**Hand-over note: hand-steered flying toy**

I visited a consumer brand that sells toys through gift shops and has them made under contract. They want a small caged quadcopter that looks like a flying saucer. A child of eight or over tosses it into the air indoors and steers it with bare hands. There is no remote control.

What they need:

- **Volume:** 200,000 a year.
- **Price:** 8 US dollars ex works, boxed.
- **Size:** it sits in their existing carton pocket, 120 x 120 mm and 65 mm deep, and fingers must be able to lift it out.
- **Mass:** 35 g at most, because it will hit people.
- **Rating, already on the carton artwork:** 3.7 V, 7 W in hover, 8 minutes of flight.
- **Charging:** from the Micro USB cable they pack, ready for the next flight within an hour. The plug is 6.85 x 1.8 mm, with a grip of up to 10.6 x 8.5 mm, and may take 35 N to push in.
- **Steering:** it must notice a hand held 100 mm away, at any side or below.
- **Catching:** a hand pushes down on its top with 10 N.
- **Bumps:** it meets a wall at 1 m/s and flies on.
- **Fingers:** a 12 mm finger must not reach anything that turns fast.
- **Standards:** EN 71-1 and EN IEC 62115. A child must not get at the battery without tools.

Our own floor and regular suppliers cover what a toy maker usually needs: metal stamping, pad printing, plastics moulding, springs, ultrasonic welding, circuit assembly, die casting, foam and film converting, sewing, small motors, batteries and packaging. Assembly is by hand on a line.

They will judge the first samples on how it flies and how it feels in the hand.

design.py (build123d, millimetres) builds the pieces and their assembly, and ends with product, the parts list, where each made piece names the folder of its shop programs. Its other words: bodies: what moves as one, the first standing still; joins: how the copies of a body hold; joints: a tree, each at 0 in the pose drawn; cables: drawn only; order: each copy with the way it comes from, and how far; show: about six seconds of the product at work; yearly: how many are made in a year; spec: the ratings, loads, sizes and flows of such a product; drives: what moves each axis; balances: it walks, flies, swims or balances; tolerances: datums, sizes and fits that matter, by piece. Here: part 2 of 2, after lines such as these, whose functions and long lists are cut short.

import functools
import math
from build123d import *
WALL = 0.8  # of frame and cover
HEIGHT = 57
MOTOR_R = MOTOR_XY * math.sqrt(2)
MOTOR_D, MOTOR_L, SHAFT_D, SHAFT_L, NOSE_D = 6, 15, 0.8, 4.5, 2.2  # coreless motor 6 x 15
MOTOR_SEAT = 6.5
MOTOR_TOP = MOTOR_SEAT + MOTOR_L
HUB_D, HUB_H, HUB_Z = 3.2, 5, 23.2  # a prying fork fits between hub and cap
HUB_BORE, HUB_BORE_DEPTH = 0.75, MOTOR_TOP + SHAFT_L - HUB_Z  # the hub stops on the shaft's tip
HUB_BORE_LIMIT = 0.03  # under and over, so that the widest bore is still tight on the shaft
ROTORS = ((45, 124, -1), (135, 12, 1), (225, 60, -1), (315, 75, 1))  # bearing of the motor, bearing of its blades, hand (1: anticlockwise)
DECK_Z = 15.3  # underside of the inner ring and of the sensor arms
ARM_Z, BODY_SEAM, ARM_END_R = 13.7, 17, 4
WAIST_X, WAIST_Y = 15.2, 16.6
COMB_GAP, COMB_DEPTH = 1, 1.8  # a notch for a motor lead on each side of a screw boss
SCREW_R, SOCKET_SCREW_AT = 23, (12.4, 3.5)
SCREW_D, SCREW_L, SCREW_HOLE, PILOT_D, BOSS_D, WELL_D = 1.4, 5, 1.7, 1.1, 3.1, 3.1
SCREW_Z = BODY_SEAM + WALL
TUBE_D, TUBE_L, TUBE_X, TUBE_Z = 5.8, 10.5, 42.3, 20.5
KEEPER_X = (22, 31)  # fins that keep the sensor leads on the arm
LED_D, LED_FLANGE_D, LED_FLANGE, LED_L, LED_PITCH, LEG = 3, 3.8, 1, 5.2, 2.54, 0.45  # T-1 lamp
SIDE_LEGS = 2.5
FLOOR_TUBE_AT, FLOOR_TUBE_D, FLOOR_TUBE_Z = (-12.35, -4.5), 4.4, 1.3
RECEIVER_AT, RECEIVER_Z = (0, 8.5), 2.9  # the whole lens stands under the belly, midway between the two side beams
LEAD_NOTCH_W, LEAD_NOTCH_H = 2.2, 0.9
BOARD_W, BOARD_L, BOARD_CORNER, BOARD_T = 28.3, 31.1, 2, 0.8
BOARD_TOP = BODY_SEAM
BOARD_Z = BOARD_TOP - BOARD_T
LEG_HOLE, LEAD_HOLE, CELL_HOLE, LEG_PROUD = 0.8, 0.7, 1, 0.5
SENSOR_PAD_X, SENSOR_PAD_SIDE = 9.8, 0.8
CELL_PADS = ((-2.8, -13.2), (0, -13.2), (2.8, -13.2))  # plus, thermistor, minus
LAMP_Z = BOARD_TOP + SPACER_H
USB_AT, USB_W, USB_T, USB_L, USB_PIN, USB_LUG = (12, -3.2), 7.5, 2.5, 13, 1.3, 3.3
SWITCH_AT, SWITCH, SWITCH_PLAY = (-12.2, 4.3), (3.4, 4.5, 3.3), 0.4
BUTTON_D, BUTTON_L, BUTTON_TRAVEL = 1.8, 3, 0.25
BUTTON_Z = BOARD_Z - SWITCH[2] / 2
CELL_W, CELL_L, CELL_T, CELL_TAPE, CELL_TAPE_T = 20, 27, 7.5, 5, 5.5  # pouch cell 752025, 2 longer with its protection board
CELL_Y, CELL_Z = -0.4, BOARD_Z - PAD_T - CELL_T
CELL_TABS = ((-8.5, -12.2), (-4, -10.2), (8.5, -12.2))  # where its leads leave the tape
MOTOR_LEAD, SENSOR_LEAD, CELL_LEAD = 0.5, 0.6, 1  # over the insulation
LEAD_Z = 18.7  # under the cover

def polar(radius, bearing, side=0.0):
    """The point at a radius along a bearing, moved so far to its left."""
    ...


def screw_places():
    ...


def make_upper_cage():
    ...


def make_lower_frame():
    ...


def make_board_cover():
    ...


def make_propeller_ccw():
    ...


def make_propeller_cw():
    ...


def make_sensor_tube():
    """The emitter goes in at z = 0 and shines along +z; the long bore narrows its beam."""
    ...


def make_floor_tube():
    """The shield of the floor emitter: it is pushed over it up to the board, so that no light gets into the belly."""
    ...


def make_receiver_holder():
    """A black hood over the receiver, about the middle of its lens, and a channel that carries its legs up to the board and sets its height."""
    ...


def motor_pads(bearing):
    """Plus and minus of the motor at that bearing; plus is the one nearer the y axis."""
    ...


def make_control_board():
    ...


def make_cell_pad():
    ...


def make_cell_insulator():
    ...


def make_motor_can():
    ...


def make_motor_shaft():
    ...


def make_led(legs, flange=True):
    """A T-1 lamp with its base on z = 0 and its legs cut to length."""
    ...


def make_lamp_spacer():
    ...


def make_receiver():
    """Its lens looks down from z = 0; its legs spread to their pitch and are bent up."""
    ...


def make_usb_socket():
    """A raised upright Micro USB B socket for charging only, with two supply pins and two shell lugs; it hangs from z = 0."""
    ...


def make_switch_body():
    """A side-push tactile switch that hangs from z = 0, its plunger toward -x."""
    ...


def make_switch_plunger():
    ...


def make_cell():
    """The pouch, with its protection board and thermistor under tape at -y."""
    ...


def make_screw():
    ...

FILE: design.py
if __name__ == "__main__":
    can, shaft, screw, side_emitter = make_motor_can(), make_motor_shaft(), make_screw(), make_led(SIDE_LEGS)
    motors = [Location((*polar(MOTOR_R, bearing), MOTOR_TOP)) for bearing, _, _ in ROTORS]
    hubs = [Location((*polar(MOTOR_R, bearing), HUB_Z), (0, 0, blades)) for bearing, blades, _ in ROTORS]
    tubes = [Rot(Z=bearing) * Location((TUBE_X, 0, TUBE_Z), (0, 90, 0)) for bearing in (0, 180)]
    assembly = Compound(children=[
        Location() * make_lower_frame(),  # Lower frame-1
        Location() * make_upper_cage(),  # Upper cage-1
        Location() * make_board_cover(),  # Board cover-1
        *[place * can for place in motors],  # Motor can
        *[place * shaft for place in motors],  # Motor shaft
        *[place * make_propeller_cw() for place in hubs[0::2]],  # Propeller CW
        *[place * make_propeller_ccw() for place in hubs[1::2]],  # Propeller CCW
        *[place * make_sensor_tube() for place in tubes],  # Sensor tube
        *[place * Rot(Z=90) * side_emitter for place in tubes],  # Side emitter
        Location((0, 0, BOARD_Z)) * make_control_board(),  # Control board-1
        Location((*FLOOR_TUBE_AT, FLOOR_TUBE_Z)) * make_floor_tube(),  # Floor tube-1
        Location((*FLOOR_TUBE_AT, BOARD_Z), (180, 0, 90)) * make_led(BOARD_T + LEG_PROUD, flange=False),  # Floor emitter-1
        Location((*RECEIVER_AT, RECEIVER_Z)) * make_receiver(),  # Infrared receiver-1
        Location((*RECEIVER_AT, RECEIVER_Z)) * make_receiver_holder(),  # Receiver holder-1
        Location((0, 0, BOARD_TOP)) * make_lamp_spacer(),  # Lamp spacer-1
        Location((0, 0, LAMP_Z)) * make_led(LAMP_Z - BOARD_Z + LEG_PROUD),  # Lamp-1
        Location((*USB_AT, BOARD_Z)) * make_usb_socket(),  # Charging socket-1
        Location((*SWITCH_AT, BOARD_Z)) * make_switch_body(),  # Power switch-1
        Location((*SWITCH_AT, BOARD_Z)) * make_switch_plunger(),  # Power button-1
        Location((0, CELL_Y, CELL_Z)) * make_cell(),  # Cell-1
        Location((0, 0, CELL_Z + CELL_T)) * make_cell_pad(),  # Cell pad-1
        Location((CELL_W / 2, USB_AT[1], CELL_Z + CELL_T / 2), (0, 90, 0)) * make_cell_insulator(),  # Cell insulator-1
        *[Location((*place, SCREW_Z)) * screw for place in screw_places()],  # Screw
    ])


def motor_lead(bearing, pad, finish):
    """Out of the brush cap, round under the can, up the pod's duct, through its notch beside the screw boss and over the board's edge to its hole."""
    along, across = polar(pad[0], -bearing, pad[1])
    side, aside = math.copysign(1, across), abs(across)
    duct, notch = MOTOR_R - MOTOR_D / 2 - 0.4, (BOSS_D + COMB_GAP) / 2
    low = BODY_SEAM - COMB_DEPTH + MOTOR_LEAD
    way = [  # along the arm, to its side, height; and the heading along the arm and upward
        (MOTOR_R + 0.3, 0.6, MOTOR_SEAT + 0.4, 0, -1),
        (MOTOR_R - 1.55, 0.35, MOTOR_SEAT - 1.6, -1, 0),
        (duct, 0.3, MOTOR_SEAT + 0.3, 0, 1),
        (duct, 0.3, low - 1.8, 0, 1),
        (duct - 1.9, 0.8, low, -1, 0),
        (SCREW_R, notch, low, -1, 0),
        (along + 3.8, max(aside - 0.5, notch), LEAD_Z - 1, -1, 0.7),
        (along + 1.7, aside, LEAD_Z, -1, 0),
        (along, aside, BOARD_TOP, 0, -1),
    ]
    return {"d": MOTOR_LEAD, "finish": finish, "through": [["frame", [*polar(r, bearing, side * s), z], [*polar(out, bearing), up]] for r, s, z, out, up in way]}


def sensor_lead(bearing, side, finish):
    """From the emitter's leg down onto the arm, between the keepers, and through the cover's notch to the board."""
    low = DECK_Z + WALL + 0.9
    way = [
        (TUBE_X - SIDE_LEGS, LED_PITCH / 2, TUBE_Z, -1, 0),
        (KEEPER_X[1] + 2, 0.35, low, -1, 0),
        (KEEPER_X[0] - 1, 0.35, low, -1, 0),
        (WAIST_X + 0.5, 0.4, BODY_SEAM + LEAD_NOTCH_H / 2, -1, 0),
        (WAIST_X - 0.8, 0.4, BODY_SEAM + LEAD_NOTCH_H / 2, -1, 0),
        (SENSOR_PAD_X + 1.8, SENSOR_PAD_SIDE - 0.2, LEAD_Z + 0.1, -1, 0),
        (SENSOR_PAD_X, SENSOR_PAD_SIDE, BOARD_TOP, 0, -1),
    ]
    return {"d": SENSOR_LEAD, "finish": finish, "through": [["frame", [*polar(r, bearing, side * s), z], [*polar(out, bearing), up]] for r, s, z, out, up in way]}


def cell_lead(tab, pad, d, finish):
    """Out of the tape at its tab, along it and up through the board; the bend is its slack."""
    out = math.copysign(1, pad[0] - tab[0])
    way = [([*tab, CELL_Z + CELL_TAPE_T], [out, 0, 0.1]), ([*pad, BOARD_Z], [0, 0, 1])]
    return {"d": d, "finish": finish, "through": [["frame", at, heading] for at, heading in way]}


MOTOR = "coreless motor 6 x 15, shaft 0.8, 3.7 V, 55000 rpm unloaded, 0.85 ohm, 3 W"
CELL = "lithium polymer pouch cell 752025, 3.7 V, 300 mAh, 30 C discharge, 1 C charge, with 6 A protection board, 10k thermistor and three leads"
EMITTER = "infrared LED 3 mm, 940 nm, 1.3 V, 20 mA, 0.03 W"
SIDE_EMITTER = "infrared LED 3 mm, 940 nm, 1.35 V, 100 mA, 36 mW/sr, 0.14 W"
TACT = "tactile switch 4.5 x 3.4, side push, surface mount, 1.6 N"
BLACK = "glossy black plastic"
PROPELLERS = ("Propeller CW-1", "Propeller CCW-1", "Propeller CW-2", "Propeller CCW-2")
LEAD_COLOURS = {-1: ("red pvc", "blue pvc"), 1: ("white pvc", "black pvc")}
ON_BOARD = ["Charging socket-1", "Infrared receiver-1", "Floor emitter-1", "Power switch-1", "Lamp-1"]
UP, DOWN = [0, 0, 1], [0, 0, -1]


def spin(turns):
    return {f"rotor {n}": hand * 360 * turns for n, (_, _, hand) in enumerate(ROTORS, 1)}


product = {
    "name": "Hand-launched UFO mini drone",
    "yearly": 200000,
    "pieces": {
        "Lower frame": {"folder": "lower_frame", "material": "PP", "finish": BLACK},
        "Upper cage": {"folder": "upper_cage", "material": "PP", "finish": BLACK},
        "Board cover": {"folder": "board_cover", "material": "PP", "finish": BLACK},
        "Propeller CW": {"folder": "propeller_cw", "material": "PP", "finish": "black plastic"},
        "Propeller CCW": {"folder": "propeller_ccw", "material": "PP", "finish": "black plastic"},
        "Sensor tube": {"folder": "sensor_tube", "material": "PP", "finish": "black plastic"},
        "Floor tube": {"folder": "floor_tube", "material": "PP", "finish": "black plastic"},
        "Receiver holder": {"folder": "receiver_holder", "material": "PP", "finish": "black plastic"},
        "Control board": {"folder": "control_board", "material": "FR4", "finish": "green"},
        "Cell pad": {"folder": "cell_pad", "material": "foam", "finish": "black foam"},
        "Cell insulator": {"folder": "cell_insulator", "material": "PET", "finish": "black plastic"},
        "Motor can": {"bought": MOTOR, "material": "steel, nickel plated", "finish": "nickel", "grams": 1.6},
        "Motor shaft": {"bought": MOTOR, "material": "stainless steel", "finish": "steel", "grams": 0.087},
        "Cell": {"bought": CELL, "material": "foil pouch, lithium polymer", "finish": "silver foil", "grams": 7.3},
        "Side emitter": {"bought": SIDE_EMITTER, "material": "epoxy", "finish": "clear", "grams": 0.1},
        "Floor emitter": {"bought": f"{EMITTER}, without flange", "material": "epoxy", "finish": "clear", "grams": 0.11},
        "Infrared receiver": {"bought": "infrared receiver module TSOP38238, 38 kHz, 2.5 to 5.5 V, legs bent 90 degrees", "material": "epoxy", "finish": "black plastic", "grams": 0.27},
        "Lamp": {"bought": "LED 3 mm, self-flashing red, green and blue, 3 V, 20 mA, 0.06 W", "material": "epoxy", "finish": "clear", "grams": 0.11},
        "Lamp spacer": {"bought": "spacer for a 3 mm LED, 4 x 2.5", "material": "PA6", "finish": "black plastic", "grams": 0.03},
        "Charging socket": {"bought": "Micro USB B socket, upright, raised 13 mm, 5 V 1 A", "material": "steel, nickel plated", "finish": "nickel", "grams": 0.45},
        "Power switch": {"bought": TACT, "material": "PA6", "finish": "steel", "grams": 0.1},
        "Power button": {"bought": TACT, "material": "PA6", "finish": "black plastic", "grams": 0.015},
        "Screw": {"bought": f"TAPPING {SCREW_D}x{SCREW_L}", "finish": "blackened steel"},
    },
    "bodies": {
        "frame": ["Lower frame-1"],
        **{f"rotor {n}": [f"Motor shaft-{n}", propeller] for n, propeller in enumerate(PROPELLERS, 1)},
        "button": ["Power button-1"],
    },
    "joins": [
        ["Upper cage-1", "Lower frame-1", "snap"],
        *[[f"Motor can-{n}", "Lower frame-1", "press"] for n in range(1, 5)],  # on straight crush ribs, between a ledge and the cover's cap
        *[[propeller, f"Motor shaft-{n}", "press"] for n, propeller in enumerate(PROPELLERS, 1)],
        *[[f"Side emitter-{n}", f"Sensor tube-{n}", "press"] for n in (1, 2)],
        *[[f"Sensor tube-{n}", "Lower frame-1", "snap"] for n in (1, 2)],
        ["Floor tube-1", "Floor emitter-1", "press"],
        *[["Cell pad-1", part, "glue"] for part in ("Cell-1", "Control board-1")],  # double-sided foam tape
        ["Cell insulator-1", "Cell-1", "glue"],  # self-adhesive film
        *[[part, "Control board-1", "solder"] for part in ON_BOARD],
    ],
    "joints": [
        *[{"name": f"rotor {n}", "type": "hinge", "on": "frame", "moves": f"rotor {n}", "at": [*polar(MOTOR_R, bearing), MOTOR_TOP], "axis": UP}
          for n, (bearing, _, _) in enumerate(ROTORS, 1)],
        {"name": "button", "type": "slide", "on": "frame", "moves": "button", "at": [*SWITCH_AT, BUTTON_Z], "axis": [1, 0, 0], "range": [0, BUTTON_TRAVEL]},
    ],
    # Direct drive, 0.64 mN m an ampere. Each motor has 0.93 ohm with its leads and MOSFET; cell, protection, leads and shunt have 0.14, which all four share
    # Hover: 30000 rpm, 0.37 mN m, 0.62 A. Full power with the cell down to 3.7 V: 35800 rpm, 0.52 mN m, 0.86 A, 41 g of thrust in all (38 g at 3.5 V)
    # The peak is that of one stalled rotor, 3.4 A, until the shunt's reading stops it
    "drives": [{"joint": f"rotor {n}", "by": [f"Motor can-{n}", f"Motor shaft-{n}"], "rated": 0.00052, "peak": 0.0021, "speed": 35800 * 6} for n in range(1, 5)],
    "balances": True,
    # Rails
    #   VBAT  cell, 3.0 to 4.2 V, 1.9 A in hover and 3.4 A at full power, by its red and black leads to BT1; under 10 uA when the toy is off
    #   +2V8  regulator U3 from VBAT, 2.8 V, 40 mA, only while the toy is on or plugged in: processor U1, motion sensor U2, receiver U5 and floor emitter
    #   VBUS  charging socket J2, 5 V, 0.3 A (1 C), past TVS diode D10 and through charger U4 to the cell; the cell's thermistor, by its white lead to J3, allows it from 4 to 44 C
    # Motors 1 to 4: plus on VBAT, minus on MOSFETs Q1 to Q4 (5 A), each with a diode across it, by their own leads to M1 to M4; all return through shunt R15
    # Side emitters: from VBAT, in pulses of 50 to 85 mA by MOSFETs Q7 and Q8, by red and black leads to D5 and D6. Lamp D8: from VBAT, by MOSFET Q6
    # Floor emitter D7, the lamp, receiver U5 and button SW1 are soldered to the board; there are no brakes or encoders
    # On: the button enables U3, and U1 holds it on. Stop: the button resets U1 through Q5, so that resistors open Q1 to Q4 at once, and U1 then lets U3 go off
    # A jammed rotor (by the shunt), a turn-over, a crash, a low cell or the charger make U1's firmware open Q1 to Q4
    "cables": [
        *[motor_lead(bearing, pad, finish) for bearing, _, hand in ROTORS for pad, finish in zip(motor_pads(bearing), LEAD_COLOURS[hand])],
        *[sensor_lead(bearing, side, finish) for bearing in (0, 180) for side, finish in ((-1, "red pvc"), (1, "black pvc"))],
        *[cell_lead(*lead) for lead in zip(CELL_TABS, CELL_PADS, (CELL_LEAD, SENSOR_LEAD, CELL_LEAD), ("red silicone", "white silicone", "black silicone"))],
    ],
    # As in all such toys, the leads are soldered, each from the top of the board: the cell's once it is stuck on, those of motors and side emitters once these are seated
    "order": [
        {"put": ["Lower frame-1"]},
        {"group": "cell", "steps": [
            {"put": ["Cell-1"]},
            {"put": ["Cell insulator-1"], "from": [1, 0, 0], "travel": 10},
            {"put": ["Cell pad-1"], "from": UP, "travel": 10},
        ]},
        {"group": "receiver", "steps": [{"put": ["Receiver holder-1"]}, {"put": ["Infrared receiver-1"], "from": DOWN, "travel": 20}]},
        {"group": "electronics", "steps": [
            {"put": ["Control board-1"]},
            {"put": ["Power switch-1", "Power button-1"], "from": DOWN, "travel": 10},
            *[{"put": [part], "from": UP, "travel": 10} for part in ("Lamp spacer-1", "Lamp-1")],
            *[{"put": [part], "from": DOWN, "travel": 20} for part in ("Charging socket-1", "Floor emitter-1", "Floor tube-1", "@cell", "@receiver")],
        ]},
        {"put": ["@electronics"], "from": UP, "travel": 35},
        *[{"put": [f"Motor can-{n}", f"Motor shaft-{n}"], "from": UP, "travel": 30} for n in range(1, 5)],
        *[step for n, way in ((1, -1), (2, 1)) for step in (
            {"group": f"sensor {n}", "steps": [{"put": [f"Sensor tube-{n}"]}, {"put": [f"Side emitter-{n}"], "from": [way, 0, 0], "travel": 10}]},
            {"put": [f"@sensor {n}"], "from": UP, "travel": 20},
        )],
        {"put": ["Board cover-1"], "from": UP, "travel": 25},
        {"put": [f"Screw-{n}" for n in range(1, 6)], "from": UP, "travel": 20},
        {"put": list(PROPELLERS), "from": UP, "travel": 15},
        {"put": ["Upper cage-1"], "from": UP, "travel": 20},
    ],
    "show": [
        {"move": {"button": BUTTON_TRAVEL}, "seconds": 0.4},
        {"move": {"button": 0}, "light": True, "seconds": 0.4},
        {"move": spin(2), "seconds": 1.5},
        {"move": spin(14), "seconds": 3.5, "steady": True},
    ],
    "tolerances": {
        piece: {"features": [{"at": [0, 0, HUB_BORE_DEPTH / 2], "d": HUB_BORE, "size": [-HUB_BORE_LIMIT, HUB_BORE_LIMIT]}]}
        for piece in ("Propeller CW", "Propeller CCW")
    },
    "spec": {
        "size": [110, 110, 55], "grams": 27, "volts": 3.7, "watts": 7, "run_hours": 8 / 60,
        "loads": [
            {"on": "Charging socket-1", "newtons": 35, "way": UP},  # the most that a Micro USB plug may take to go in
            {"on": "Upper cage-1", "newtons": 10, "way": DOWN, "at": [0, 0, HEIGHT]},  # a hand that catches it
        ],
    },
}
